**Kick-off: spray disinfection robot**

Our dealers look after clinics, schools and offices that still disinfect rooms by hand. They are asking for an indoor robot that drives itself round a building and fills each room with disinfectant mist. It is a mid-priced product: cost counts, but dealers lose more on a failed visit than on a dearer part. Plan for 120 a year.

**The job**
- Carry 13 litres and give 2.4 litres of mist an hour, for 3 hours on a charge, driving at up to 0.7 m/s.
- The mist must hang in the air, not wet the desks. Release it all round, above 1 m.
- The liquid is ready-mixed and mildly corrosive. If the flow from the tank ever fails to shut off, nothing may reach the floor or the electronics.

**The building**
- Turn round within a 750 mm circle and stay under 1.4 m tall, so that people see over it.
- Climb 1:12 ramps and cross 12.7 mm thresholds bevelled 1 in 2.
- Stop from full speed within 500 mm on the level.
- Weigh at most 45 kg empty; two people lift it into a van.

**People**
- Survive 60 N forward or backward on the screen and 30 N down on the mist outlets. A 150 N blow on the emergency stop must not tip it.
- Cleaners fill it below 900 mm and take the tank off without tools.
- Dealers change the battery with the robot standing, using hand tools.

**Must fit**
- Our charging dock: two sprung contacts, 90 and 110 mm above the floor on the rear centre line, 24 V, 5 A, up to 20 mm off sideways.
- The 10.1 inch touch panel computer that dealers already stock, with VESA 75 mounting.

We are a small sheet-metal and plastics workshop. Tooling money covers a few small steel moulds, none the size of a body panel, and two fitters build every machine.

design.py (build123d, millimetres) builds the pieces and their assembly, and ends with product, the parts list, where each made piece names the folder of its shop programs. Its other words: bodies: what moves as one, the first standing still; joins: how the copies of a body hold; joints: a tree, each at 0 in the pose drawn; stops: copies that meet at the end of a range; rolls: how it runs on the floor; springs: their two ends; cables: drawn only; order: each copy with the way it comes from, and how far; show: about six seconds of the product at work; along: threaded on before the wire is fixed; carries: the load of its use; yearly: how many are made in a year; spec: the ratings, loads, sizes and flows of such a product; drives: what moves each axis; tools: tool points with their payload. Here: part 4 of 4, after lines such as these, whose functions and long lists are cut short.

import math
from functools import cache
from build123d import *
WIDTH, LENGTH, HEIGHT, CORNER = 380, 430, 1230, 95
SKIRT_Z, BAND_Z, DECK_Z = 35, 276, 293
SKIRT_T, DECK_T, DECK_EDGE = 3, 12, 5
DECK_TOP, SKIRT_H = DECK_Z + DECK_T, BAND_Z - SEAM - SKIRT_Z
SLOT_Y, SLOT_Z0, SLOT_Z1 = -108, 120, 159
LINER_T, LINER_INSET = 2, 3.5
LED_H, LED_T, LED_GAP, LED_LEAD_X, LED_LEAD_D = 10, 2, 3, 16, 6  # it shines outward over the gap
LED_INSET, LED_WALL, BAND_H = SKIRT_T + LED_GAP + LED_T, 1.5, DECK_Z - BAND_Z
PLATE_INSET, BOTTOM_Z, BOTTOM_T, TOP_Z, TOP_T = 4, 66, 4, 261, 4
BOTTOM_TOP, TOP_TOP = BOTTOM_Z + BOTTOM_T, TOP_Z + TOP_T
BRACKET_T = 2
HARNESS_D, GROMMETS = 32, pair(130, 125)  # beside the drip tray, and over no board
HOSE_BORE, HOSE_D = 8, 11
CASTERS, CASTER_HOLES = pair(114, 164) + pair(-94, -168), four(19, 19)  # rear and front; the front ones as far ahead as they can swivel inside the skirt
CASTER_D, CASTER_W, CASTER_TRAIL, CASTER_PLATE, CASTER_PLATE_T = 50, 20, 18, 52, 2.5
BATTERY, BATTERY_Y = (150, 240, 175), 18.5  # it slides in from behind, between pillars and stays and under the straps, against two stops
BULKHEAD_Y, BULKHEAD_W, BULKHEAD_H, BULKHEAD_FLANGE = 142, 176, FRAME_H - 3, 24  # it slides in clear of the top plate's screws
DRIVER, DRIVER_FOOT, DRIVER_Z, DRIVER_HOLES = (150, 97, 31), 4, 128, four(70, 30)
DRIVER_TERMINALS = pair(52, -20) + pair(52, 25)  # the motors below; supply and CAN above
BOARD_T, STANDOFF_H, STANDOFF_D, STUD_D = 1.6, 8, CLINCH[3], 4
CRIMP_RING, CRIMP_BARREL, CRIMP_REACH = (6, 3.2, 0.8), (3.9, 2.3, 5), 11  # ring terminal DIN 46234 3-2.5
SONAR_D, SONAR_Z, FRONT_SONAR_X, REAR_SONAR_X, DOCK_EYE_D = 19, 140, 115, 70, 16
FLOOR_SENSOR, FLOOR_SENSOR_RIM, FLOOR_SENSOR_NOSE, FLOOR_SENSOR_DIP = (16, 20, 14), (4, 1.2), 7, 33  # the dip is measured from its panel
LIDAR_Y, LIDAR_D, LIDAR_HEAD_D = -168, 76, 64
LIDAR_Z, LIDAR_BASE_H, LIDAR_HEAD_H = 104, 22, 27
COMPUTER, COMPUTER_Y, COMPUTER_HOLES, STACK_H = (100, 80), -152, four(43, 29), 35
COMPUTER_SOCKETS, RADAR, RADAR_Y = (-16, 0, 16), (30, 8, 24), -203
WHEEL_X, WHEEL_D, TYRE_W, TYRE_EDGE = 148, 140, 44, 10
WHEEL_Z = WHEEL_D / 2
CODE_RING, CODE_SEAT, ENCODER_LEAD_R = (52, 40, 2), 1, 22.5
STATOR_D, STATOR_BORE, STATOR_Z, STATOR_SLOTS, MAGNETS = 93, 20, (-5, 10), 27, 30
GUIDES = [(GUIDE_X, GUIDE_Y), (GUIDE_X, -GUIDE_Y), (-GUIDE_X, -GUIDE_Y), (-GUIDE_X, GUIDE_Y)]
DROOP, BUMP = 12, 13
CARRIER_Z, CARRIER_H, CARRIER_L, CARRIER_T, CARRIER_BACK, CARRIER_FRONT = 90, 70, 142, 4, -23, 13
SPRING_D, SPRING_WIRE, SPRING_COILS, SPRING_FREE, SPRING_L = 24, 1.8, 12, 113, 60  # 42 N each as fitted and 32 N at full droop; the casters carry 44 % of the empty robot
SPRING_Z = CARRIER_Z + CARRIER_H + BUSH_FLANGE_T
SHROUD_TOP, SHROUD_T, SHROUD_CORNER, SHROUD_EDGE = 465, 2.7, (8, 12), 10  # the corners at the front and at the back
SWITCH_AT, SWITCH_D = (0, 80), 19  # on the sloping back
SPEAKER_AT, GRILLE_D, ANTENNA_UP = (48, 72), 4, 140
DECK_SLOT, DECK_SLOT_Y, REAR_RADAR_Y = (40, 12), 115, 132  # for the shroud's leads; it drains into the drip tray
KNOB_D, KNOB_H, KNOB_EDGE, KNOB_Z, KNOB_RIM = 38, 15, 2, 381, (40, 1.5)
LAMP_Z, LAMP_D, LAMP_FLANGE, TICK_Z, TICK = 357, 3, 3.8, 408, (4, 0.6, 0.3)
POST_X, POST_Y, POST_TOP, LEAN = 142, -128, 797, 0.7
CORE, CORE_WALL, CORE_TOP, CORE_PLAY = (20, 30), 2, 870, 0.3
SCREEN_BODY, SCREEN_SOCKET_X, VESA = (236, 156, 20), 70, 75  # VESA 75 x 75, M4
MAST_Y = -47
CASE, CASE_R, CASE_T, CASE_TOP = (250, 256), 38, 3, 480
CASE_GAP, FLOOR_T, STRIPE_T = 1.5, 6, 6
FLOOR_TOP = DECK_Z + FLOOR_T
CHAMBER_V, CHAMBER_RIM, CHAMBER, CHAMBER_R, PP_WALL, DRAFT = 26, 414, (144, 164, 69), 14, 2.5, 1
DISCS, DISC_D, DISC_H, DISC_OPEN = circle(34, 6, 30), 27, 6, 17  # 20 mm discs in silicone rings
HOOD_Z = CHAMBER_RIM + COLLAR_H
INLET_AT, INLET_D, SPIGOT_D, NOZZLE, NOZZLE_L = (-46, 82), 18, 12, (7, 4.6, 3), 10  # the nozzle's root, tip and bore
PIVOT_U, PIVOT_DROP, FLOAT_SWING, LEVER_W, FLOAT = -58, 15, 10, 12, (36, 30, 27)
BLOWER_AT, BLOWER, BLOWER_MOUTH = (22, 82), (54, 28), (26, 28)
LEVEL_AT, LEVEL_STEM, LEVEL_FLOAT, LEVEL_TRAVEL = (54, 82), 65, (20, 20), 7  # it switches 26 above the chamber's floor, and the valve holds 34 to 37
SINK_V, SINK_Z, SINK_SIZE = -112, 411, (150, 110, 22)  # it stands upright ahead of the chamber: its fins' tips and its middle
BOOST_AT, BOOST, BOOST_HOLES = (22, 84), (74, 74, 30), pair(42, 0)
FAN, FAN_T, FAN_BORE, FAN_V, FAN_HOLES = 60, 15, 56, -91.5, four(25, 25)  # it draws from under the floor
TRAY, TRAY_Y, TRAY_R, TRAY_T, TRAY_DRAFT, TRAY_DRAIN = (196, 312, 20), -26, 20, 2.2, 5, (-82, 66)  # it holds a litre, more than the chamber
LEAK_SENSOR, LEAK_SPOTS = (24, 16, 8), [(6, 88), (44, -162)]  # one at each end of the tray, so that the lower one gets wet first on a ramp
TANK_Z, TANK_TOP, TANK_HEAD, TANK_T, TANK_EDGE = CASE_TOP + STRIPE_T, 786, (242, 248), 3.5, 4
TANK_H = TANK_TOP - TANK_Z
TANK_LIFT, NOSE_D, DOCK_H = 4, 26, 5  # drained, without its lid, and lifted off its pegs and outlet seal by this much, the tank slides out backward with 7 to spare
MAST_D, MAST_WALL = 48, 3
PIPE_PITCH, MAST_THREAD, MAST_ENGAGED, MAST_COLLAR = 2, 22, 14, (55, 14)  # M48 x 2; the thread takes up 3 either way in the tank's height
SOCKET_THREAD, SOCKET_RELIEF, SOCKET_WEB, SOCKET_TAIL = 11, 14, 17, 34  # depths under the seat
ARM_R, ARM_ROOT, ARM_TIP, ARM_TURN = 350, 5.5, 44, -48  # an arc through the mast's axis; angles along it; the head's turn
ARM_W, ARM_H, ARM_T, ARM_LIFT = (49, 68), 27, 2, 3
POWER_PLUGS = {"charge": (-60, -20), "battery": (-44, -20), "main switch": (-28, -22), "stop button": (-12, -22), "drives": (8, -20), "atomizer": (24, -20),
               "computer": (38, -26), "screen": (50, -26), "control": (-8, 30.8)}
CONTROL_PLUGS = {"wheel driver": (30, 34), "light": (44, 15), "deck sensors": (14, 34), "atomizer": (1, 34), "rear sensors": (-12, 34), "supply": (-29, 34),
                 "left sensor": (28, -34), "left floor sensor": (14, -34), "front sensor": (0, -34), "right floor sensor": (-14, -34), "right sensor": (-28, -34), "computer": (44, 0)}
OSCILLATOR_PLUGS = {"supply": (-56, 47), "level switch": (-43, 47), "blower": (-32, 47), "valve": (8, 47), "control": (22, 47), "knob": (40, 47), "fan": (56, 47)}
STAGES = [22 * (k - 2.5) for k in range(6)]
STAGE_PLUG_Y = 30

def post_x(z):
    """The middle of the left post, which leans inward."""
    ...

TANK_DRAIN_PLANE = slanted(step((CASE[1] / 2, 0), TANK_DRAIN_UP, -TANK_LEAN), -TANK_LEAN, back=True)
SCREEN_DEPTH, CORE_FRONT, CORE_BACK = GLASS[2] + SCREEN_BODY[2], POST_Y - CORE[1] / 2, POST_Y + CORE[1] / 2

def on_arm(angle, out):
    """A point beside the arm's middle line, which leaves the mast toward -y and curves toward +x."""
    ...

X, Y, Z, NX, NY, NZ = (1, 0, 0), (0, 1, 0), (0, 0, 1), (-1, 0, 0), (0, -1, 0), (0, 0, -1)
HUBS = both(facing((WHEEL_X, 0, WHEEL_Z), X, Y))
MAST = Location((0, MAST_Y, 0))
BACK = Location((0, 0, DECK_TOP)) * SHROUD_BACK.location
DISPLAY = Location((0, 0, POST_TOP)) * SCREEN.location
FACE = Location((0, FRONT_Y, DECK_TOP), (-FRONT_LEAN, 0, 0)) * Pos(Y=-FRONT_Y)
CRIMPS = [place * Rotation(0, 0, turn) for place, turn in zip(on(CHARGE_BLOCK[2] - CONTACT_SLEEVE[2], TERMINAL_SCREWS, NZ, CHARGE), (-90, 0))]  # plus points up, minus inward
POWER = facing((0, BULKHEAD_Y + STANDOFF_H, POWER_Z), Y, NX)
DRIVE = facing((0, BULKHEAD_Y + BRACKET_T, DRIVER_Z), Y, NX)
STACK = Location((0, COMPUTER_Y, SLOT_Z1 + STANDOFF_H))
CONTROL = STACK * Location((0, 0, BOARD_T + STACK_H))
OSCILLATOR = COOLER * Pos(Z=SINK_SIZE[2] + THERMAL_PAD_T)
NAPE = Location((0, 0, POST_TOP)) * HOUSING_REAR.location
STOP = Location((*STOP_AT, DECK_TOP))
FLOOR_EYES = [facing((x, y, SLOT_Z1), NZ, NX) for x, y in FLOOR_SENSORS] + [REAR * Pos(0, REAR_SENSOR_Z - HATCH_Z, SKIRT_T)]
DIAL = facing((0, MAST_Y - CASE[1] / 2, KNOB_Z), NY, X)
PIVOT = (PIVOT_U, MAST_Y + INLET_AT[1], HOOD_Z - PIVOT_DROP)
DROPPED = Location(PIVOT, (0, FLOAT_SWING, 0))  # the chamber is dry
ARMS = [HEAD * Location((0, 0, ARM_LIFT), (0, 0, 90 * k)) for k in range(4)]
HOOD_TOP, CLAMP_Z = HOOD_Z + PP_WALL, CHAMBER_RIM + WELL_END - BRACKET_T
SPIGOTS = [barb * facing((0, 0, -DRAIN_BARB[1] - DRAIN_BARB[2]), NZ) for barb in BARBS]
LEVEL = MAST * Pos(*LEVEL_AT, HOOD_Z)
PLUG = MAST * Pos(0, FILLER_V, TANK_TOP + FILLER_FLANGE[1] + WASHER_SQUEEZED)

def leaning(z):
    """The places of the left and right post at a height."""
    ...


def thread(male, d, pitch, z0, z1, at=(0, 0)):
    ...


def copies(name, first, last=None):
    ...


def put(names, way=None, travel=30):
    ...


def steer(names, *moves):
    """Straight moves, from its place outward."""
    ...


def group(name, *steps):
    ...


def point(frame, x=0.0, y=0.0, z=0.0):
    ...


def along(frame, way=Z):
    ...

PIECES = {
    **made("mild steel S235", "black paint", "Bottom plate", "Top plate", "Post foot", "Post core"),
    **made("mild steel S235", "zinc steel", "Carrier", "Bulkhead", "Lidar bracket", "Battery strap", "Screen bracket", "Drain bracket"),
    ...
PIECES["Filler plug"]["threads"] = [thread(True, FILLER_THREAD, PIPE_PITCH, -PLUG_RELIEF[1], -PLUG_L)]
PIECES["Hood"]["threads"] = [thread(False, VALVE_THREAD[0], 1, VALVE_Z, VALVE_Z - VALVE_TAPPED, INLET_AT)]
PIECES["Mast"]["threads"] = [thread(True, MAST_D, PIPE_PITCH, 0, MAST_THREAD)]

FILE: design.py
PIECES["Mast socket"]["threads"] = [thread(False, MAST_D, PIPE_PITCH, STRIPE_T, -SOCKET_THREAD)]

SIDE_NAMES = {1: "left", 2: "right"}
CORNER_NAMES = {1: "rear left", 2: "rear right", 3: "front right", 4: "front left"}


def bushes(n):
    return copies("Bush", 2 * n - 1, 2 * n)


def carrier_nuts(n):
    return copies("Large clinch nut", 2 * n + 23, 2 * n + 24)


BODIES = {"chassis": ["Bottom plate-1"]}
JOINTS, STOPS, SPRINGS, JOINS = [], [], [], []
for n, side in SIDE_NAMES.items():
    carrier, wheel, hub = f"{side} carrier", f"{side} wheel", HUBS[n - 1]
    BODIES[carrier] = [f"{p}-{n}" for p in ("Carrier", "Axle block", "Axle", "Stator", "Wheel encoder", "Drum bearing inner ring", "Cover bearing inner ring")]
    BODIES[carrier] += bushes(n) + carrier_nuts(n) + [copy for p in ("Block screw", "Axle set screw", "Lead grommet") for copy in copies(p, 2 * n - 1, 2 * n)]
    BODIES[wheel] = [f"{p}-{n}" for p in ("Drum", "Wheel cover", "Tyre", "Magnet ring", "Encoder ring", "Drum bearing outer ring", "Cover bearing outer ring")]
    BODIES[wheel] += copies("Cover screw", 6 * n - 5, 6 * n)
    JOINTS += [{"name": f"{side} suspension", "type": "slide", "on": "chassis", "moves": carrier, "at": [*GUIDES[2 * n - 2], CARRIER_Z], "axis": Z, "range": [-DROOP, BUMP]},
               {"name": wheel, "type": "hinge", "on": carrier, "moves": wheel, "at": point(hub), "axis": X}]
    STOPS += [{"joint": f"{side} suspension", "at": -DROOP, "between": [f"Carrier-{n}", f"Buffer-{2 * n}"]},
              {"joint": f"{side} suspension", "at": BUMP, "between": [f"Bush-{2 * n}", f"Buffer-{2 * n + 4}"]}]
    SPRINGS += [{"copy": f"Spring-{k}", "from": [carrier, [*GUIDES[k - 1], SPRING_Z]], "to": ["chassis", [*GUIDES[k - 1], SPRING_Z + SPRING_L]]} for k in (2 * n - 1, 2 * n)]
    JOINS += [[f"{a}-{n}", f"{b}-{n}", how] for a, b, how in (
        ("Stator", "Axle", "press"), ("Tyre", "Drum", "press"),  # on knurls
        ("Cover bearing inner ring", "Axle", "press"), ("Cover bearing outer ring", "Wheel cover", "press"), ("Drum bearing outer ring", "Drum", "press"),
        ("Magnet ring", "Drum", "glue"), ("Wheel encoder", "Stator", "glue"), ("Encoder ring", "Drum", "glue"),  # retaining compound; epoxy
        ("Post grommet", "Post foot", "press"), ("Battery pad", "Battery strap", "glue"),
        ("Post core", "Post foot", "weld"))]  # MIG fillet
    JOINS += [[copy, f"Carrier-{n}", "press"] for copy in bushes(n) + carrier_nuts(n)] + [[copy, f"Axle-{n}", "press"] for copy in copies("Lead grommet", 2 * n - 1, 2 * n)]
    JOINS += [[f"Tank peg-{n}", "Tank seat-1", "glue"], [f"Louvre-{n}", "Shroud-1", "glue"], [f"{side.title()} cover clip-1", "Front cover-1", "glue"],
              [f"Battery pad-{n + 2}", "Bulkhead-1", "glue"], [f"Floor sensor-{n}", "Slot roof-1", "glue"], [f"Hose clip-{n}", "Drain barb-1" if n == 1 else "Drain coupling-1", "crimp"]]
for n, corner in CORNER_NAMES.items():
    x, y = CASTERS[n - 1]
    BODIES[f"{corner} fork"], BODIES[f"{corner} caster"] = [f"Caster fork-{n}"], [f"Caster wheel-{n}"]
    JOINTS += [{"name": f"{corner} swivel", "type": "hinge", "on": "chassis", "moves": f"{corner} fork", "at": [x, y, BOTTOM_Z - 8], "axis": Z},
               {"name": f"{corner} caster", "type": "hinge", "on": f"{corner} fork", "moves": f"{corner} caster", "at": [x, y + CASTER_TRAIL, CASTER_D / 2], "axis": X}]
    JOINS += [[f"Arm cap-{n}", f"Arm-{n}", "glue"], [f"Arm-{n}", "Hub-1", "glue"],
              [f"Buffer-{n}", f"Guide-{n}", "press"], [f"Buffer-{n + 4}", f"Guide-{n}", "press"],
              [f"Standoff-{n}", "Bulkhead-1", "press"], [f"Standoff-{n + 4}", "Slot roof-1", "press"],
              [f"Cable saddle-{n}", "Top plate-1", "press"], [f"Stud-{n}", "Slot floor-1", "press"], [f"Stud-{n + 4}", "Slot roof-1", "press"],
              [f"Cover grommet-{n}", "Shroud-1", "press"], [f"{'Left' if n % 2 else 'Right'} cover clip-1", f"Cover grommet-{n}", "snap"],
              [f"Range sensor-{n}", "Slot floor-1" if n < 3 else "Hatch-1", "glue"], [f"Presence sensor-{n}", "Slot roof-1" if n == 1 else "Deck-1", "glue"]]
BODIES |= {"lidar head": ["Lidar head-1"], "knob": ["Knob-1", "Potentiometer shaft-1", "Knob set screw-1"], "float": ["Float lever-1", "Float-1", "Float screw-1", "Valve pad-1"],
           "level float": ["Level float-1"], "filler plug": ["Filler plug-1", "Plug washer-1"]}
JOINTS += [
    {"name": "lidar", "type": "hinge", "on": "chassis", "moves": "lidar head", "at": [0, LIDAR_Y, LIDAR_Z + LIDAR_BASE_H], "axis": Z},
    {"name": "mist knob", "type": "hinge", "on": "chassis", "moves": "knob", "at": point(DIAL), "axis": Y, "range": [-135, 135], "holds_by": ["Potentiometer body-1", "Potentiometer shaft-1"]},
    {"name": "float valve", "type": "hinge", "on": "chassis", "moves": "float", "at": PIVOT, "axis": Y, "range": [-FLOAT_SWING, 0], "holds_by": "load"},
    {"name": "level switch", "type": "slide", "on": "chassis", "moves": "level float", "at": point(LEVEL), "axis": Z, "range": [0, LEVEL_TRAVEL], "holds_by": "load"},
    {"name": "filler plug", "type": "screw", "on": "chassis", "moves": "filler plug", "at": point(PLUG), "axis": Z, "pitch": PIPE_PITCH, "range": [0, 6 * 360], "comes_out": True},
]
STOPS += [{"joint": "float valve", "at": -FLOAT_SWING, "between": ["Valve pad-1", "Hood-1"]}, {"joint": "float valve", "at": 0, "between": ["Float lever-1", "Hood-1"]}]
STOPS += [{"joint": "level switch", "at": end, "between": ["Level float-1", "Level switch-1"]} for end in (0, LEVEL_TRAVEL)]
JOINS += [[lug, "Skirt-1", "glue"] for lug in copies("Lug", 1, 8)] + [["Floor sensor-3", "Hatch-1", "glue"], ["Leak sensor-2", "Drip tray-1", "glue"]]
JOINS += [[transistor, "Oscillator board-1", "solder"] for transistor in copies("Power transistor", 1, 6)]
JOINS += [[copy, f"{sheet}-1", "press"] for name, first, last, sheet in (
    ("Large clinch nut", 1, 16, "Bottom plate"), ("Large clinch nut", 17, 24, "Top plate"), ("Clinch nut", 1, 4, "Screen bracket"),
    ("Clinch nut", 5, 6, "Blower bracket"), ("Small clinch nut", 1, 4, "Bulkhead"), ("Driver stud", 1, 4, "Bulkhead"),
    ("Insert", 1, 6, "Chamber")) for copy in copies(name, first, last)]  # the inserts are knurled and set hot
JOINS += [[f"{a}-1", f"{b}-1", how] for a, b, how in (
    ("Light band", "Deck", "glue"), ("Light carrier", "Deck", "glue"), ("Shroud", "Deck", "glue"), ("Bezel", "Screen housing", "glue"), ("Case", "Case floor", "glue"),
    ("Lamp", "Panel", "glue"), ("LED strip", "Light carrier", "glue"), ("Speaker", "Shroud", "glue"), ("Antenna", "Shroud", "glue"), ("Panel", "Case", "glue"),
    ("Case seal", "Case", "glue"), ("Dock receiver", "Hatch", "glue"), ("Leak sensor", "Drip tray", "glue"),  # adhesive backing
    ("Screen", "Bezel", "glue"), ("Drip tray", "Top plate", "glue"), ("Thermal pad", "Heat sink", "glue"),  # double-sided tape
    ("Display module", "Screen", "glue"),  # bonded by the screen's maker
    ("Float pin", "Hood", "press"), ("Tank dock", "Feed valve", "press"), ("Valve pad", "Float lever", "press"),  # the pad is buttoned through the lever
    ("Level window", "Tank", "weld"), ("Tank outlet", "Tank", "weld"), ("Tank drain", "Tank", "weld"), ("Filler neck", "Tank", "weld"),  # hot-air weld; spin welds
    ("Mast collar", "Mast", "glue"), ("Hub", "Mast", "glue"),  # solvent cement; epoxy
    ("Standpipe", "Chamber", "rests"),  # its O-ring grips it
    ("Tank", "Tank seat", "rests"), ("Lid", "Tank", "rests"))]  # until the mast is screwed down on them


def wheel_steps(n):
    """Build a hub wheel and its carrier."""
    side, out, inward = SIDE_NAMES[n], along(HUBS[n - 1]), along(HUBS[n - 1], NZ)
    return [
        group(f"{side} cover", put(f"Wheel cover-{n}"), put([f"Cover bearing {r} ring-{n}" for r in ("inner", "outer")], out, 15)),
        # With the leads threaded and the axle's outer shoulder on an anvil, a sleeve on the bearing's inner ring presses the cover up to the collar
        group(f"{side} stator", put(f"Axle-{n}"), put(f"Lead grommet-{2 * n - 1}", NZ, 10), put(f"Lead grommet-{2 * n}", Z, 10), put(f"Stator-{n}", out, 40),
              put(f"@{side} cover", inward, 50), put(f"Wheel encoder-{n}", out, 20)),
        group(f"{side} channel", put(f"Carrier-{n}"), put(carrier_nuts(n), Z, 10), put(bushes(n), Z, 60)),
        group(f"{side} module", put(f"Drum-{n}"), put([f"Drum bearing {r} ring-{n}" for r in ("inner", "outer")], inward, 45), put([f"Encoder ring-{n}", f"Magnet ring-{n}"], inward, 35),
              put(f"Tyre-{n}", out, 55), put(f"@{side} stator", inward, 50), put(copies("Cover screw", 6 * n - 5, 6 * n), inward, 15),
              put(f"Axle block-{n}", inward), put(copies("Axle set screw", 2 * n - 1, 2 * n), NZ, 15), put(f"@{side} channel", Z, 70), put(copies("Block screw", 2 * n - 1, 2 * n), NZ, 45)),
    ]


def core_steps(n):
    return [group(f"{SIDE_NAMES[n]} core", put(f"Post foot-{n}"), put(f"Post core-{n}", Z))]


def arm_steps(n):
    return [group(f"arm {n}", put(f"Arm-{n}"), put(f"Arm cap-{n}", Z, 10))]


ARM_OUT = (math.sin(math.radians(ARM_ROOT + 2)), -math.cos(math.radians(ARM_ROOT + 2)), 0)
ORDER = [
    *wheel_steps(1), *wheel_steps(2), *core_steps(1), *core_steps(2), *[s for n in CORNER_NAMES for s in arm_steps(n)],
    group("bulkhead", put("Bulkhead-1"), put(copies("Standoff", 1, 4) + copies("Driver stud", 1, 4) + copies("Small clinch nut", 1, 4), NY, 12), put(copies("Battery pad", 3, 4), NY, 10),
          steer(["Wheel driver-1", "Power board-1"], (0, 10, 0), (BULKHEAD_W, 0, 0)), put(copies("Small nut", 7, 10) + copies("Board screw", 1, 4), Y, 80)),
    *[group(f"strap {n}", put(f"Battery strap-{n}"), put(f"Battery pad-{n}", NZ, 10)) for n in (1, 2)],
    group("lidar", put("Lidar bracket-1"), put(["Lidar base-1", "Lidar head-1"], Z), put(copies("Board screw", 9, 12), NZ, 40)),
    group("slot", put("Slot floor-1"), put(copies("Stud", 1, 4), Z, 15), put(copies("Floor post", 1, 4), NZ, 15), put(copies("Range sensor", 1, 2), NY)),
    group("computers", put("Slot roof-1"), put(copies("Stud", 5, 8) + copies("Standoff", 5, 8), NZ, 15), put(copies("Roof post", 1, 4), Z, 15), put("Presence sensor-1", Z),
          put(copies("Floor sensor", 1, 2), NZ, 20), put("Computer-1", Z), put(copies("Stack pillar", 1, 4), Z), put("Control board-1", Z), put(copies("Board screw", 5, 8), Z)),
    group("top", put("Top plate-1"), put(copies("Large clinch nut", 17, 24) + copies("Cable saddle", 1, 4) + copies("Stay", 1, 2), NZ, 10), put(copies("Grommet", 1, 2), Z, 10),
          put(copies("Spacer", 1, 10) + copies("Pillar screw", 31, 32), Z), put(copies("Pillar screw", 21, 30), NZ),
          put("Drip tray-1", Z, 40), put(["Drain barb-1", *copies("Leak sensor", 1, 2)], Z), put("Drain barb nut-1", NZ, 20), put("Hose clip-1", NZ, 10), put("@computers", NZ), put(copies("Pillar screw", 17, 20), Z)),
    group("skirt", put("Skirt-1"), put(copies("Lug", 1, 8), NZ, 35)),
    group("charger", put("Charge block-1"), put(copies("Charge contact", 1, 2), Y, 10), put(copies("Sunk screw", 1, 4), Y),
          put(copies("Contact sleeve", 1, 2), NY), put(copies("Ring terminal", 1, 2), NY, 10), put(copies("Small nut", 1, 4), NY, 10)),
    group("hatch", put("Hatch-1"), put(copies("Range sensor", 3, 4) + ["Dock receiver-1", "Floor sensor-3"], Y), put("@charger", NY), put(copies("Sunk screw", 5, 6), Y), put(copies("Small nut", 5, 6), NY, 10)),
    group("shroud", put("Shroud-1"), put(["Main switch-1", *copies("Louvre", 1, 2)], along(BACK), 50), put(["Main switch nut-1", "Speaker-1", "Antenna-1"], along(BACK, NZ), 45),
          put(copies("Cover grommet", 1, 4), along(FACE, NY), 10)),
    group("front cover", put("Front cover-1"), put(["Left cover clip-1", "Right cover clip-1"], along(FACE, Y))),
    group("light", put("Light carrier-1"), put("LED strip-1", NZ)),
    group("deck", put("Deck-1"), put(["Light band-1", "@light"], NZ), put(copies("Presence sensor", 2, 4), Z), put("@shroud", Z, 50), put("Stop button-1", Z, 40), put("Stop button nut-1", NZ, 35)),
    group("chamber", put("Chamber-1"), put(copies("Insert", 1, 6), Z, 10), put(copies("Piezo disc", 1, 6), NZ, 10), put("Disc clamp-1", NZ, 10), put(copies("Tapping screw", 1, 6), NZ, 15)),
    group("float", put("Float lever-1"), put("Float-1", along(DROPPED, NZ), 10), put(["Float screw-1", "Valve pad-1"], along(DROPPED), 15)),
    group("blower", put("Blower bracket-1"), put(copies("Clinch nut", 5, 6), Y, 10), put("Blower-1", NY), put(copies("Blower screw", 1, 2), NY)),
    group("hood", put("Hood-1"), put("Feed valve-1", Z, 12), put("Tank dock-1", Z, 12), put("@float", NZ), put("Float pin-1", Y), put(["Level switch-1", "Level float-1"], NZ), put("Level switch nut-1", Z, 15)),
    group("oscillator", put("Oscillator board-1"), put(copies("Power transistor", 1, 6), Y, 10)),
    group("cooler", put("Air duct-1"), put("Heat sink-1", Y), put(copies("Atomizer screw", 5, 8), NY), put("Thermal pad-1", Y), put("@oscillator", Y),
          put(copies("Atomizer screw", 1, 4) + copies("Clamp sleeve", 1, 2), Y), put("Clamp pad-1", Y), put("Transistor clamp-1", Y), put(copies("Clamp screw", 1, 2), Y)),
    group("case", put("Case-1"), put("Panel-1", NY, 10), put(["Potentiometer body-1", "Potentiometer shaft-1"], Y), put("Lamp-1", Y), put("Potentiometer nut-1", NY), put("Case seal-1", Z)),
    group("atomizer", put("Case floor-1"), put(copies("Long pillar", 5, 8) + copies("Chamber pillar", 1, 4), Z), put(copies("Case screw", 1, 8), NZ),
          put(["Cooling fan-1", "Boost converter-1"], Z), put(copies("Fan screw", 1, 4) + copies("Atomizer screw", 9, 10), Z), put("@cooler", Z, 40), put(copies("Duct screw", 1, 4), Z, 180),
          put("@chamber", Z, 170), put("Gasket-1", Z, 80), put("@hood", Z, 140), put(copies("Case screw", 9, 12) + copies("Hood screw", 1, 4) + ["@blower"], Z, 70),
          put(copies("Atomizer screw", 11, 12), Z), put("@case", Z, 200)),
    group("socket", put("Mast socket-1"), put("Mast seal-1", NZ, 10)),
    group("seat", put("Tank seat-1"), put(copies("Tank peg", 1, 2), Z, 10), put("@socket", NZ, 10), put(copies("Seat screw", 5, 8), Z)),
    group("standpipe", put("Standpipe-1"), put("Standpipe seal-1", NZ, 10)),
    group("tank", put("Tank-1"), put("Level window-1", NY, 10), put("Tank outlet-1", NZ, 20), put("Tank drain-1", along(TANK_DRAIN_PLANE.location), 20), put("Filler neck-1", Z, 20)),
    group("plug", put("Filler plug-1"), put("Plug washer-1", NZ, 15)),
    group("screen bracket", put("Screen bracket-1"), put(copies("Clinch nut", 1, 4), NY, 10)),
    group("screen", put("Screen housing-1"), put([*copies("Core block", 1, 2), "Stem block-1"], along(DISPLAY), 80), put(copies("Housing screw", 1, 4), along(NAPE), 15),
          put("@screen bracket", along(DISPLAY), 60), put("Bezel-1", along(DISPLAY)), put(["Screen-1", "Display module-1"], along(DISPLAY), 35),
          put(copies("Screen screw", 1, 2) + copies("Stem screw", 1, 2), along(DISPLAY, NZ), 55)),
    group("head", put("Hub-1"), *[put(f"@arm {n}", along(ARMS[n - 1], ARM_OUT), 30) for n in CORNER_NAMES], put("Mast-1", NZ), put("Mast collar-1", NZ, 340)),
    put("Bottom plate-1"), put(copies("Large clinch nut", 1, 16), Z, 10), put("Drain bracket-1", Z), put(copies("Bracket screw", 3, 4), Z, 80),
    put("Drain coupling-1", NX), put("Drain barb nut-2", X, 20), put("Hose clip-2", X, 10),
    *[put([f"Caster {p}-{n}" for p in ("plate", "fork", "wheel")], NZ) for n in CORNER_NAMES],
    put(copies("Caster screw", 1, 16), NZ, 70),
    put(copies("Column", 1, 4) + copies("Guide", 1, 4) + copies("Long pillar", 1, 4) + copies("Stay", 3, 4) + copies("Spacer", 11, 12), Z),
    put(copies("Column screw", 1, 4) + copies("Guide screw", 1, 4) + copies("Pillar screw", 1, 4) + copies("Pillar screw", 9, 12), NZ),
    put(copies("Buffer", 1, 4), Z, 200), put(["@left module", "@right module"], Z, 270),
    put(copies("Buffer", 5, 8), Z, 120), put(copies("Spring", 1, 4), Z, 130), put(copies("Spring seat", 1, 4), Z, 120),
    put(["@strap 1", "@strap 2"], Z), put(copies("Pillar screw", 13, 16), Z), put("@lidar", Z), put(copies("Bracket screw", 1, 2), Z),
    put("@slot", Z, 200), put(copies("Pillar screw", 5, 8), NZ),
    put("@top", Z, 120), put(copies("Column screw", 5, 8) + copies("Guide screw", 5, 8), Z),
    put(["@left core", "@right core"], Z, 40), put(copies("Foot screw", 1, 8), Z), put(copies("Post grommet", 1, 2), NZ, 12),
    put("@deck", Z, 600), put(copies("Deck screw", 1, 4), Z),
    *[put(f"Post-{n}", along(leaning(SHROUD_TOP)[n - 1]), 420) for n in SIDE_NAMES],
    put("@screen", Z, 80), put(copies("Core screw", 1, 4), Y, 50), put(copies("Blanking grommet", 1, 2), along(NAPE), 10),  # the screen is plugged in through their holes
    put("@skirt", NZ, 250), put(copies("Lug screw", 1, 8), NZ),
    # What is serviced goes in last, with the robot standing and the screen in place: the atomizer from the front, the tank from behind, and the battery through the hatch
    steer("@atomizer", (0, 0, DECK_T + 4), (0, -320, 0)), put(copies("Case screw", 13, 16), Z, 200), put("Knob-1", NY), put("Knob set screw-1", NZ, 20), put("@front cover", along(FACE, NY), 50),
    steer("@seat", (0, 0, 40), (0, 300, 0)), put(copies("Seat screw", 1, 4), Z), put("@standpipe", Z, 160),
    steer("@tank", (0, 0, TANK_LIFT + 0.5), (0, 300, 0)), put("Lid-1", NY, 260), put("@plug", Z), put("@head", Z, 340),
    put("Battery-1", Y, 330), put("@bulkhead", Y, 80), put(copies("Bulkhead screw", 1, 4), Y, 80), put("@hatch", Y), put(copies("Hatch screw", 1, 4), Y, 15),
]

# Supply rails
#   24 V, 30 A fuse   battery to the power board, by two 4 mm2 cores; the dock's contacts charge it with 5 A, through a 10 A fuse and two diodes
#   24 V, 5 A fuse    through the main switch: stop circuit, control board, LED strip and the converters
#   24 V, 20 A fuse   through the stop relay, after a precharge: wheel driver; a diode past the relay returns braking current to the battery
#   24 V, 15 A fuse   through the stop relay, after a precharge: boost converter
#   48 V, 5 A         boost converter to the oscillator board: six stages of 0.65 A, each with its fuse and current limit, and 12 V, 1 A for their bias, blower, fan and feed valve
#   12 V, 1 A         power board to the screen
#   5 V, 3 A          power board to the computer, which feeds the lidar; the control board makes its own for the sensors
#   Sockets of different voltages on one board are of different kinds.
# Drivers and inputs
#   wheel motors: wheel driver, by three 1.5 mm2 phase wires each through the axle; it takes its orders by CAN from the control board.
#     It brakes at 1 m/s2, also on a stop, with the current capped at 2.1 N m a wheel: 60 N on any slope, and the rear casters stay down to 73 N empty and 96 N full.
#     Without a supply it shorts the phases, so that the robot can only creep
#   encoders and Hall sensors: wheel driver, by a screened lead of seven cores beside the phase wires
#   stop button: breaks the enable line, which brakes the wheels at once, ends the precharge, and 2 s later drops the relay, which cuts drives and atomizer;
#     the control board reads that line and the switched rail, so it finds a welded contact, and lets the line rise again only after a reset on the screen
#   range, floor, presence and leak sensors, dock receiver and the battery's protection board: RS485 on the control board, which also measures battery and dock;
#     liquid in the drip tray stops the mist, and so shuts the feed valve
#   LED strip: the control board's transistor
#   lidar, screen, speaker, antenna and control board: the computer's sockets
#   discs, blower, fan, feed valve, level switch, knob and lamp: oscillator board, which the control board switches on
BEND = 3.2  # cable diameters


def cable(d, finish, *corners, start="chassis", moving=0):
    """Straight runs between rounded corners; its first points may ride on a moving body."""
    spots = [Vector(*c) for c in corners]
    ways = [(b - a).normalized() for a, b in zip(spots, spots[1:])]
    through = [(spots[0], ways[0])]
    for spot, before, after in zip(spots[1:], ways, ways[1:]):
        tangent = BEND * d * math.tan(math.radians(before.get_angle(after)) / 2)
        through += [(spot - before * tangent, before), (spot + after * tangent, after)]
    through.append((spots[-1], ways[-1]))
    return {"d": d, "finish": finish, "through": [[start if k < moving else "chassis", [round(v, 2) for v in p], [round(v, 4) for v in w]] for k, (p, w) in enumerate(through)]}


def plug(frame, place, out):
    """A plug on a board, and the first corner of its cable."""
    return [point(frame, *place, BOARD_T), point(frame, *place, BOARD_T + out)]


def barrel(crimp, out):
    """The last corner of a lead, and its end in a ring terminal."""
    return [point(crimp, CRIMP_REACH + x, 0, CRIMP_BARREL[0] / 2) for x in (out, 0)]


def lane(side, k, rear, place):
    """Forward under the top plate, above the wheel, and down onto the control board."""
    z = LANE_Z - LANE_PITCH * k
    return [(side * LANE_X, rear, z), (side * LANE_X, SLOT_Y + 2, z), *plug(CONTROL, CONTROL_PLUGS[place], z - point(CONTROL)[2] - BOARD_T)[::-1]]


def outer_lane(k, rear):
    """Forward on the right, and into the computer's sockets there."""
    z, (x, y, socket_z) = LANE_Z - LANE_PITCH * k, computer_socket(-1, k)
    return [(-OUTER_LANE_X, rear, z), (-OUTER_LANE_X, -85, z), (-OUTER_LANE_X, y, socket_z), (x, y, socket_z)]


def computer_socket(side, k):
    return point(STACK, side * COMPUTER[0] / 2, COMPUTER_SOCKETS[k], BOARD_T + 7)


def up_the_post(side, z):
    """Through a post's core, beside its two screws, to the screen."""
    socket = [point(DISPLAY, side * x, 0, -SCREEN_DEPTH - out) for x, out in ((SCREEN_SOCKET_X + 40, 20), (SCREEN_SOCKET_X, 20), (SCREEN_SOCKET_X, 4))]
    return [(side * (post_x(h) - aside), POST_Y - 2, h) for h, aside in ((z, 0), (CORE_TOP + 23, 5.5))] + socket


def terminal(u, v, out):
    """A terminal of the wheel driver, and the first corner of its cable."""
    return [point(DRIVE, u, v, DRIVER[2]), point(DRIVE, u, v, DRIVER[2] + out)]


def pushed_on(k, out):
    """A hose's end on its spigot, and its first corner."""
    return [point(SPIGOTS[k], z=z) for z in (0, out)]


def under_shroud(place, depth, radius, out):
    """A terminal on the underside of a fitting in the shroud's back, and the last corner of its cable."""
    return [point(BACK, place[0], place[1] - radius - more, -depth) for more in (out, 0)]


def in_case(*corners):
    """Corners measured from the mast's axis."""
    return [point(MAST, *corner) for corner in corners]


def to_the_driver(side, k, x):
    """From a wheel's axle in a loop for the suspension's travel, and back outside the battery's pillar; k counts its four wires from below."""
    rise = 5 * k
    return [(side * x, 38, 94 + rise), (side * 79, 75, 80 + rise), (side * 96, 96, 78 + rise), (side * 96, 140, 86 + rise), (side * 96, 190, 100 + rise),
            *terminal(-side * DRIVER_TERMINALS[0][0], DRIVER_TERMINALS[0][1] - 8 + rise, 15)[::-1]]


def drip_loop(slot, y, grommet):
    """Down through the deck's slot into the drip tray, up over its rim at y, and on to a grommet."""
    side = math.copysign(1, grommet[0])
    return [(*slot, IN_TRAY), (side * 50, y, IN_TRAY), (side * 82, y, OVER_TRAY), (*grommet, OVER_TRAY)]


LANE_X, OUTER_LANE_X, LANE_Z, LANE_PITCH = 124, 132, 248, 6
RED, DARK, PALE, HOSE = "red rubber", "black rubber", "grey rubber", "clear"
SIDE_Y, SOCKET_Z, LED_Z = GROMMETS[0][1], computer_socket(1, 0)[2], BAND_Z + BAND_H / 2
IN_TRAY, OVER_TRAY, TOP_ROW = TOP_TOP + 8, TOP_TOP + TRAY[2] + 4, SINK_Z + OSCILLATOR_PLUGS["supply"][1]

PHASES = [(81.2, 2.15, WHEEL_Z - 1.7), (78.9, 0, WHEEL_Z - 2.6), (76.6, -2.15, WHEEL_Z - 1.7)]  # where they leave the axle
CABLES = [
    # Supply
    *[cable(4.5, colour, *plug(POWER * Pos(Y=3.6 * s), POWER_PLUGS["battery"], 42), (115, 190, 200 + 2.6 * s), (115, 119, 200 + 2.6 * s), (BATTERY[0] / 2 + 8, 119, 200 + 2.6 * s))
      for s, colour in ((1, RED), (-1, DARK))],
    cable(3, RED, *plug(POWER * Pos(Y=2.5), POWER_PLUGS["charge"], 30), *barrel(CRIMPS[0], 50)),
    cable(3, DARK, *plug(POWER * Pos(Y=-2.5), POWER_PLUGS["charge"], 22), (20, 192, 160), *barrel(CRIMPS[1], 13)),
    cable(6, RED, *plug(POWER, POWER_PLUGS["drives"], 48), *terminal(*DRIVER_TERMINALS[2], 25)[::-1]),
    # The next six reach the power board from the sides, so that the bulkhead passes them once they are unplugged
    cable(6, RED, *plug(POWER, POWER_PLUGS["atomizer"], 42), (-138, 194, 215), (-138, SIDE_Y, 238), (-138, SIDE_Y, OVER_TRAY), (-44, 98, OVER_TRAY),
          *in_case((-44, 112, OVER_TRAY), (-44, 55, 312), (BOOST_AT[0] - BOOST[0] / 2, 55, 312))),
    cable(4, DARK, *under_shroud(SWITCH_AT, 26, 8.5, 17)[::-1], *drip_loop((0, DECK_SLOT_Y + 2), 118, (137, SIDE_Y - 1)), (137, SIDE_Y - 1, 232), (137, 180, 232), (28, 180, 226),
          *plug(POWER, POWER_PLUGS["main switch"], 28)[::-1]),
    cable(3, RED, *[point(STOP, u, -u, -27) for u in (7.6, 24)], (133, SIDE_Y + 9, DECK_TOP - 27), (133, SIDE_Y + 9, 240), (133, 177, 240), (12, 177, 235), *plug(POWER, POWER_PLUGS["stop button"], 25)[::-1]),
    cable(4.5, RED, *plug(POWER, POWER_PLUGS["control"], 20), (-70, 172, 236), (-LANE_X, 172, 236), *lane(-1, 2, 100, "supply")[1:]),
    cable(4, RED, *plug(POWER, POWER_PLUGS["screen"], 28), (-144, 172, 200), (-144, 120, 236), *up_the_post(-1, 236)),
    cable(4, RED, *plug(POWER, POWER_PLUGS["computer"], 36), *outer_lane(2, 184)),
    # Wheels
    *[cable(2.1, DARK, (s * 139, y, WHEEL_Z - 29), (s * 139, y, z), (s * x, y, z), *to_the_driver(s, k, x), start=f"{side} carrier", moving=4)
      for s, side in ((1, "left"), (-1, "right")) for k, (x, y, z) in enumerate(PHASES)],
    *[cable(3.4, PALE, *[(s * x, 0, WHEEL_Z + up) for x, up in ((WHEEL_X + STATOR_Z[1], ENCODER_LEAD_R), (139.8, ENCODER_LEAD_R), (139.8, 0.5), (79, 0.5))],
            *to_the_driver(s, 3, 79), start=f"{side} carrier", moving=6) for s, side in ((1, "left"), (-1, "right"))],
    cable(4, PALE, *terminal(*DRIVER_TERMINALS[3], 16), (LANE_X, 180, 170), *lane(1, 2, 150, "wheel driver")),
    # Computers and sensors
    cable(3, PALE, *plug(CONTROL, CONTROL_PLUGS["computer"], 16), (72, -168, 221), (72, -168, SOCKET_Z), computer_socket(1, 0)),
    cable(4, PALE, computer_socket(1, 1), (110, COMPUTER_Y, SOCKET_Z), *up_the_post(1, SOCKET_Z)),
    cable(3, DARK, (0, LIDAR_Y, LIDAR_Z), (0, LIDAR_Y, 80), (0, -115, 80), (97, -115, 80), (97, -100, 105), (97, -100, SOCKET_Z), (85, -136, SOCKET_Z), computer_socket(1, 2)),
    *[cable(3, DARK, (s * FRONT_SONAR_X, SLOT_Y + 20, SONAR_Z), (s * FRONT_SONAR_X, -77, SONAR_Z), (s * FRONT_SONAR_X, -77, 225), *plug(CONTROL, CONTROL_PLUGS[f"{side} sensor"], 20)[::-1])
      for s, side in ((1, "left"), (-1, "right"))],
    *[cable(2.5, DARK, point(eye, z=-FLOOR_SENSOR[2]), point(eye, z=-38), (s * 65, RADAR_Y, 197), (s * 14, RADAR_Y, 197), (s * 14, RADAR_Y, 225), *plug(CONTROL, CONTROL_PLUGS[f"{side} floor sensor"], 20)[::-1])
      for s, side, eye in zip((1, -1), ("left", "right"), FLOOR_EYES)],
    cable(2.5, DARK, *[point(FLOOR_EYES[2], -5, -FLOOR_SENSOR[1] / 2 - down, -10) for down in (0, 20)], (0, LENGTH / 2 - 10, 170), (0, LENGTH / 2 - 10, SONAR_Z + DOCK_EYE_D / 2)),
    cable(2.5, DARK, (0, RADAR_Y, SLOT_Z1 + LINER_T + RADAR[2]), (0, RADAR_Y, 225), *plug(CONTROL, CONTROL_PLUGS["front sensor"], 20)[::-1]),
    *[cable(3, DARK, *[(s * x, LENGTH / 2 - inward, SONAR_Z - 4) for x, inward in ((REAR_SONAR_X, 20), (REAR_SONAR_X, 31), (3, 31), (3, 20))]) for s in (1, -1)],
    cable(3, DARK, (BATTERY[0] / 2 + 8, 119, 170), (104, 119, 170), (104, 180, SONAR_Z + 4), (REAR_SONAR_X, 180, SONAR_Z + 4), (REAR_SONAR_X, LENGTH / 2 - 20, SONAR_Z + 4)),
    cable(3, DARK, (-REAR_SONAR_X, LENGTH / 2 - 20, SONAR_Z + 4), (-REAR_SONAR_X, 180, SONAR_Z + 4), (-112, 158, SONAR_Z + 4), (-112, 158, 242), *lane(-1, 1, 140, "rear sensors")),
    *[cable(3, DARK, (s * 140, 35, 324), (s * 138, REAR_RADAR_Y, 324), (s * 90, REAR_RADAR_Y, 309), (s * 15, REAR_RADAR_Y, 309)) for s in (1, -1)],
    cable(3, DARK, (12, REAR_RADAR_Y - 4, 318), (12, DECK_SLOT_Y - 3, 318), *drip_loop((12, DECK_SLOT_Y - 3), 112, (LANE_X, SIDE_Y - 9)), *lane(1, 0, SIDE_Y - 9, "deck sensors")),
    cable(2.5, DARK, (6, REAR_RADAR_Y - 4, 322), (6, DECK_SLOT_Y - 3, 322), (6, DECK_SLOT_Y - 3, IN_TRAY), (6, LEAK_SPOTS[0][1] + LEAK_SENSOR[1] / 2, IN_TRAY)),
    cable(2.5, DARK, (6, LEAK_SPOTS[0][1] - LEAK_SENSOR[1] / 2, IN_TRAY), (6, 60, IN_TRAY), (44, -120, IN_TRAY), (44, LEAK_SPOTS[1][1] + LEAK_SENSOR[1] / 2, IN_TRAY)),
    cable(3, RED, (LED_LEAD_X, LENGTH / 2 - LED_INSET, LED_Z), (LED_LEAD_X, 196, LED_Z), (60, 196, LED_Z), (LANE_X, SIDE_Y + 4, LED_Z), *lane(1, 1, SIDE_Y + 4, "light")),
    cable(3, DARK, *under_shroud(SPEAKER_AT, 13, 13, 12)[::-1], (-8, 118, 325), *drip_loop((-8, 118), 123, (-OUTER_LANE_X, SIDE_Y + 10)), *outer_lane(0, SIDE_Y + 10)),
    cable(1.5, DARK, point(BACK, 20, ANTENNA_UP - 6, -SHROUD_T - 0.9), point(BACK, 20, ANTENNA_UP - 22, -8), (-17, 112, 345), (-15, 113, 320),
          *drip_loop((-15, 113), 118, (-127.5, SIDE_Y + 4)), (-127.5, SIDE_Y + 4, LANE_Z - LANE_PITCH), *outer_lane(1, 100)),
    # Atomizer; its plugs lie along the board's upper edge, just under the tank seat
    cable(3, PALE, *plug(OSCILLATOR, OSCILLATOR_PLUGS["control"], 32), *in_case((-93, -56, TOP_ROW), (-93, -56, 308), (-93, 62, 308), (-60, 62, 308), (-60, 108, OVER_TRAY)),
          (-60, 88, OVER_TRAY), (-LANE_X, SIDE_Y - 9, OVER_TRAY), *lane(-1, 0, SIDE_Y - 9, "atomizer")),
    cable(4, RED, *plug(OSCILLATOR, OSCILLATOR_PLUGS["supply"], 31), *in_case((94, -57, TOP_ROW), (94, -57, 312), (94, 66, 312), (BOOST_AT[0] + BOOST[0] / 2, 66, 312))),
    cable(2.5, DARK, *plug(OSCILLATOR, OSCILLATOR_PLUGS["blower"], 28), *in_case((36, -25, TOP_ROW), (36, 20, TOP_ROW), (30, 45, 440), (30, BLOWER_AT[1] - BLOWER[1] / 2, 440))),
    cable(2.5, DARK, *plug(OSCILLATOR, OSCILLATOR_PLUGS["valve"], 42), *in_case((-38, -25, TOP_ROW), (-38, INLET_AT[1] - 11.5, TOP_ROW))),
    cable(2, DARK, *plug(OSCILLATOR, OSCILLATOR_PLUGS["level switch"], 28), *in_case((LEVEL_AT[0], -25, TOP_ROW), (*LEVEL_AT, TOP_ROW), (*LEVEL_AT, HOOD_Z + 12))),
    cable(2.5, DARK, *plug(OSCILLATOR, OSCILLATOR_PLUGS["fan"], 18), *in_case((-90, -70, TOP_ROW), (-90, FAN_V, FLOOR_TOP + 3.5), (-FAN / 2, FAN_V, FLOOR_TOP + 3.5))),
    cable(2.5, PALE, *plug(OSCILLATOR, OSCILLATOR_PLUGS["knob"], 25), *in_case((-99, -63, TOP_ROW), (-99, -63, 352), (-92, -120, 352), (-5, -120, 352)), point(DIAL, -5, -15, -CASE_T - 4)),
    *[cable(1, colour, *plug(OSCILLATOR * Pos(Y=off), OSCILLATOR_PLUGS["knob"], 25), *in_case((-99 - off, -63, TOP_ROW + off), (-99 - off, -63, 352 - off), (-92, -117, 352 - off), (x, -117, 352 - off), (x, -117, LAMP_Z)),
            point(DIAL, x, LAMP_Z - KNOB_Z, -5)) for x, off, colour in ((-1.25, 2.5, RED), (1.25, 4, DARK))],
    *[cable(1.6, RED, *plug(OSCILLATOR, (x, STAGE_PLUG_Y), 15), *in_case((-x, -73, 352), (-x, -58, CLAMP_Z - 5.5), (*DISCS[k], CLAMP_Z - 5.5), (*DISCS[k], CLAMP_Z + BRACKET_T + 2.3)))
      for x, k in zip(STAGES, (0, 5, 1, 4, 3, 2))],
    # Drain hose, from the tray to its coupling
    cable(HOSE_D, HOSE, *pushed_on(0, 16), (-88, 80, 185), *pushed_on(1, 42)[::-1]),
]

product = {
    "name": "Spray disinfection robot",
    "yearly": 120,
    "pieces": PIECES,
    "bodies": BODIES,
    "joins": JOINS,
    "joints": JOINTS,
    "stops": STOPS,
    "springs": SPRINGS,
    "drives": [*[{"joint": f"{side} wheel", "by": [f"Stator-{n}", f"Magnet ring-{n}"], "rated": 4, "peak": 12, "speed": 576} for n, side in SIDE_NAMES.items()],  # 96 rpm is 0.7 m/s
               {"joint": "lidar", "by": ["Lidar base-1", "Lidar head-1"], "rated": 0.005, "peak": 0.015, "speed": 3600}],
    "tools": [{"on": "Tank-1", "at": [0, MAST_Y, TANK_Z + TANK_H / 2], "payload_kg": 13}],
    "carries": [{"on": ["Tank seat-1"], "newtons": 130}],
    "rolls": {"along": NY, "wheels": [[f"{side} wheel", f"Tyre-{n}"] for n, side in SIDE_NAMES.items()] + [[f"{corner} caster", f"Caster wheel-{n}"] for n, corner in CORNER_NAMES.items()]},
    "cables": CABLES,
    "order": ORDER,
    "show": [
        {"light": True, "move": {"mist knob": 120, "lidar": 720}, "seconds": 1},
        {"move": {"roll": 900, "lidar": 2160, "float valve": -FLOAT_SWING, "level switch": LEVEL_TRAVEL}, "seconds": 2},
        {"move": {"left suspension": BUMP, "right suspension": BUMP, "lidar": 2520}, "seconds": 0.5},
        {"move": {"left suspension": 0, "right suspension": 0, "lidar": 2880}, "seconds": 0.5},
        {"move": {"roll": 840, "lidar": 3240, **{f"{corner} swivel": 180 for corner in CORNER_NAMES.values()}}, "seconds": 0.6},
        {"move": {"roll": 0, "lidar": 4320, "float valve": 0, "level switch": 0, "mist knob": -120}, "seconds": 1.8},
    ],
    "spec": {
        "size": [None, None, HEIGHT],  # the arms reach past the base
        "grams": 37000,
        "volts": 24, "watts": 280, "run_hours": 3,  # driving, with 2.4 litres of mist an hour
        "mates": [["Screen bracket-1", "VESA 75"]],
        "loads": [{"on": "Stop button-1", "newtons": 150, "way": NZ, "at": point(STOP, z=26)},  # a blow with the palm
                  {"on": "Screen housing-1", "newtons": 60, "way": NY, "at": point(NAPE, 100, 150)},  # a hand that pulls it along
                  {"on": "Screen-1", "newtons": 60, "way": Y, "at": point(DISPLAY)},
                  {"on": "Arm-1", "newtons": 30, "way": NZ, "at": point(ARMS[0], *on_arm(ARM_TIP - 2, 0), ARM_H / 2)}],
        "flows": [
            {"of": "water", "bar": 0.03, "in": point(MAST, *INLET_AT, TANK_Z + 1), "out": point(MAST, *INLET_AT, CHAMBER_RIM - CHAMBER[2] + 10),
             "open": {"float valve": 0}, "shut": {"float valve": -FLOAT_SWING}, "bore": 2},
            {"of": "air", "bar": 0.002, "in": point(MAST, *BLOWER_AT, HOOD_TOP + 5), "out": point(ARMS[0], *on_arm(ARM_TIP - 1, 0), ARM_H / 2), "bore": 18},
        ],
    },
}
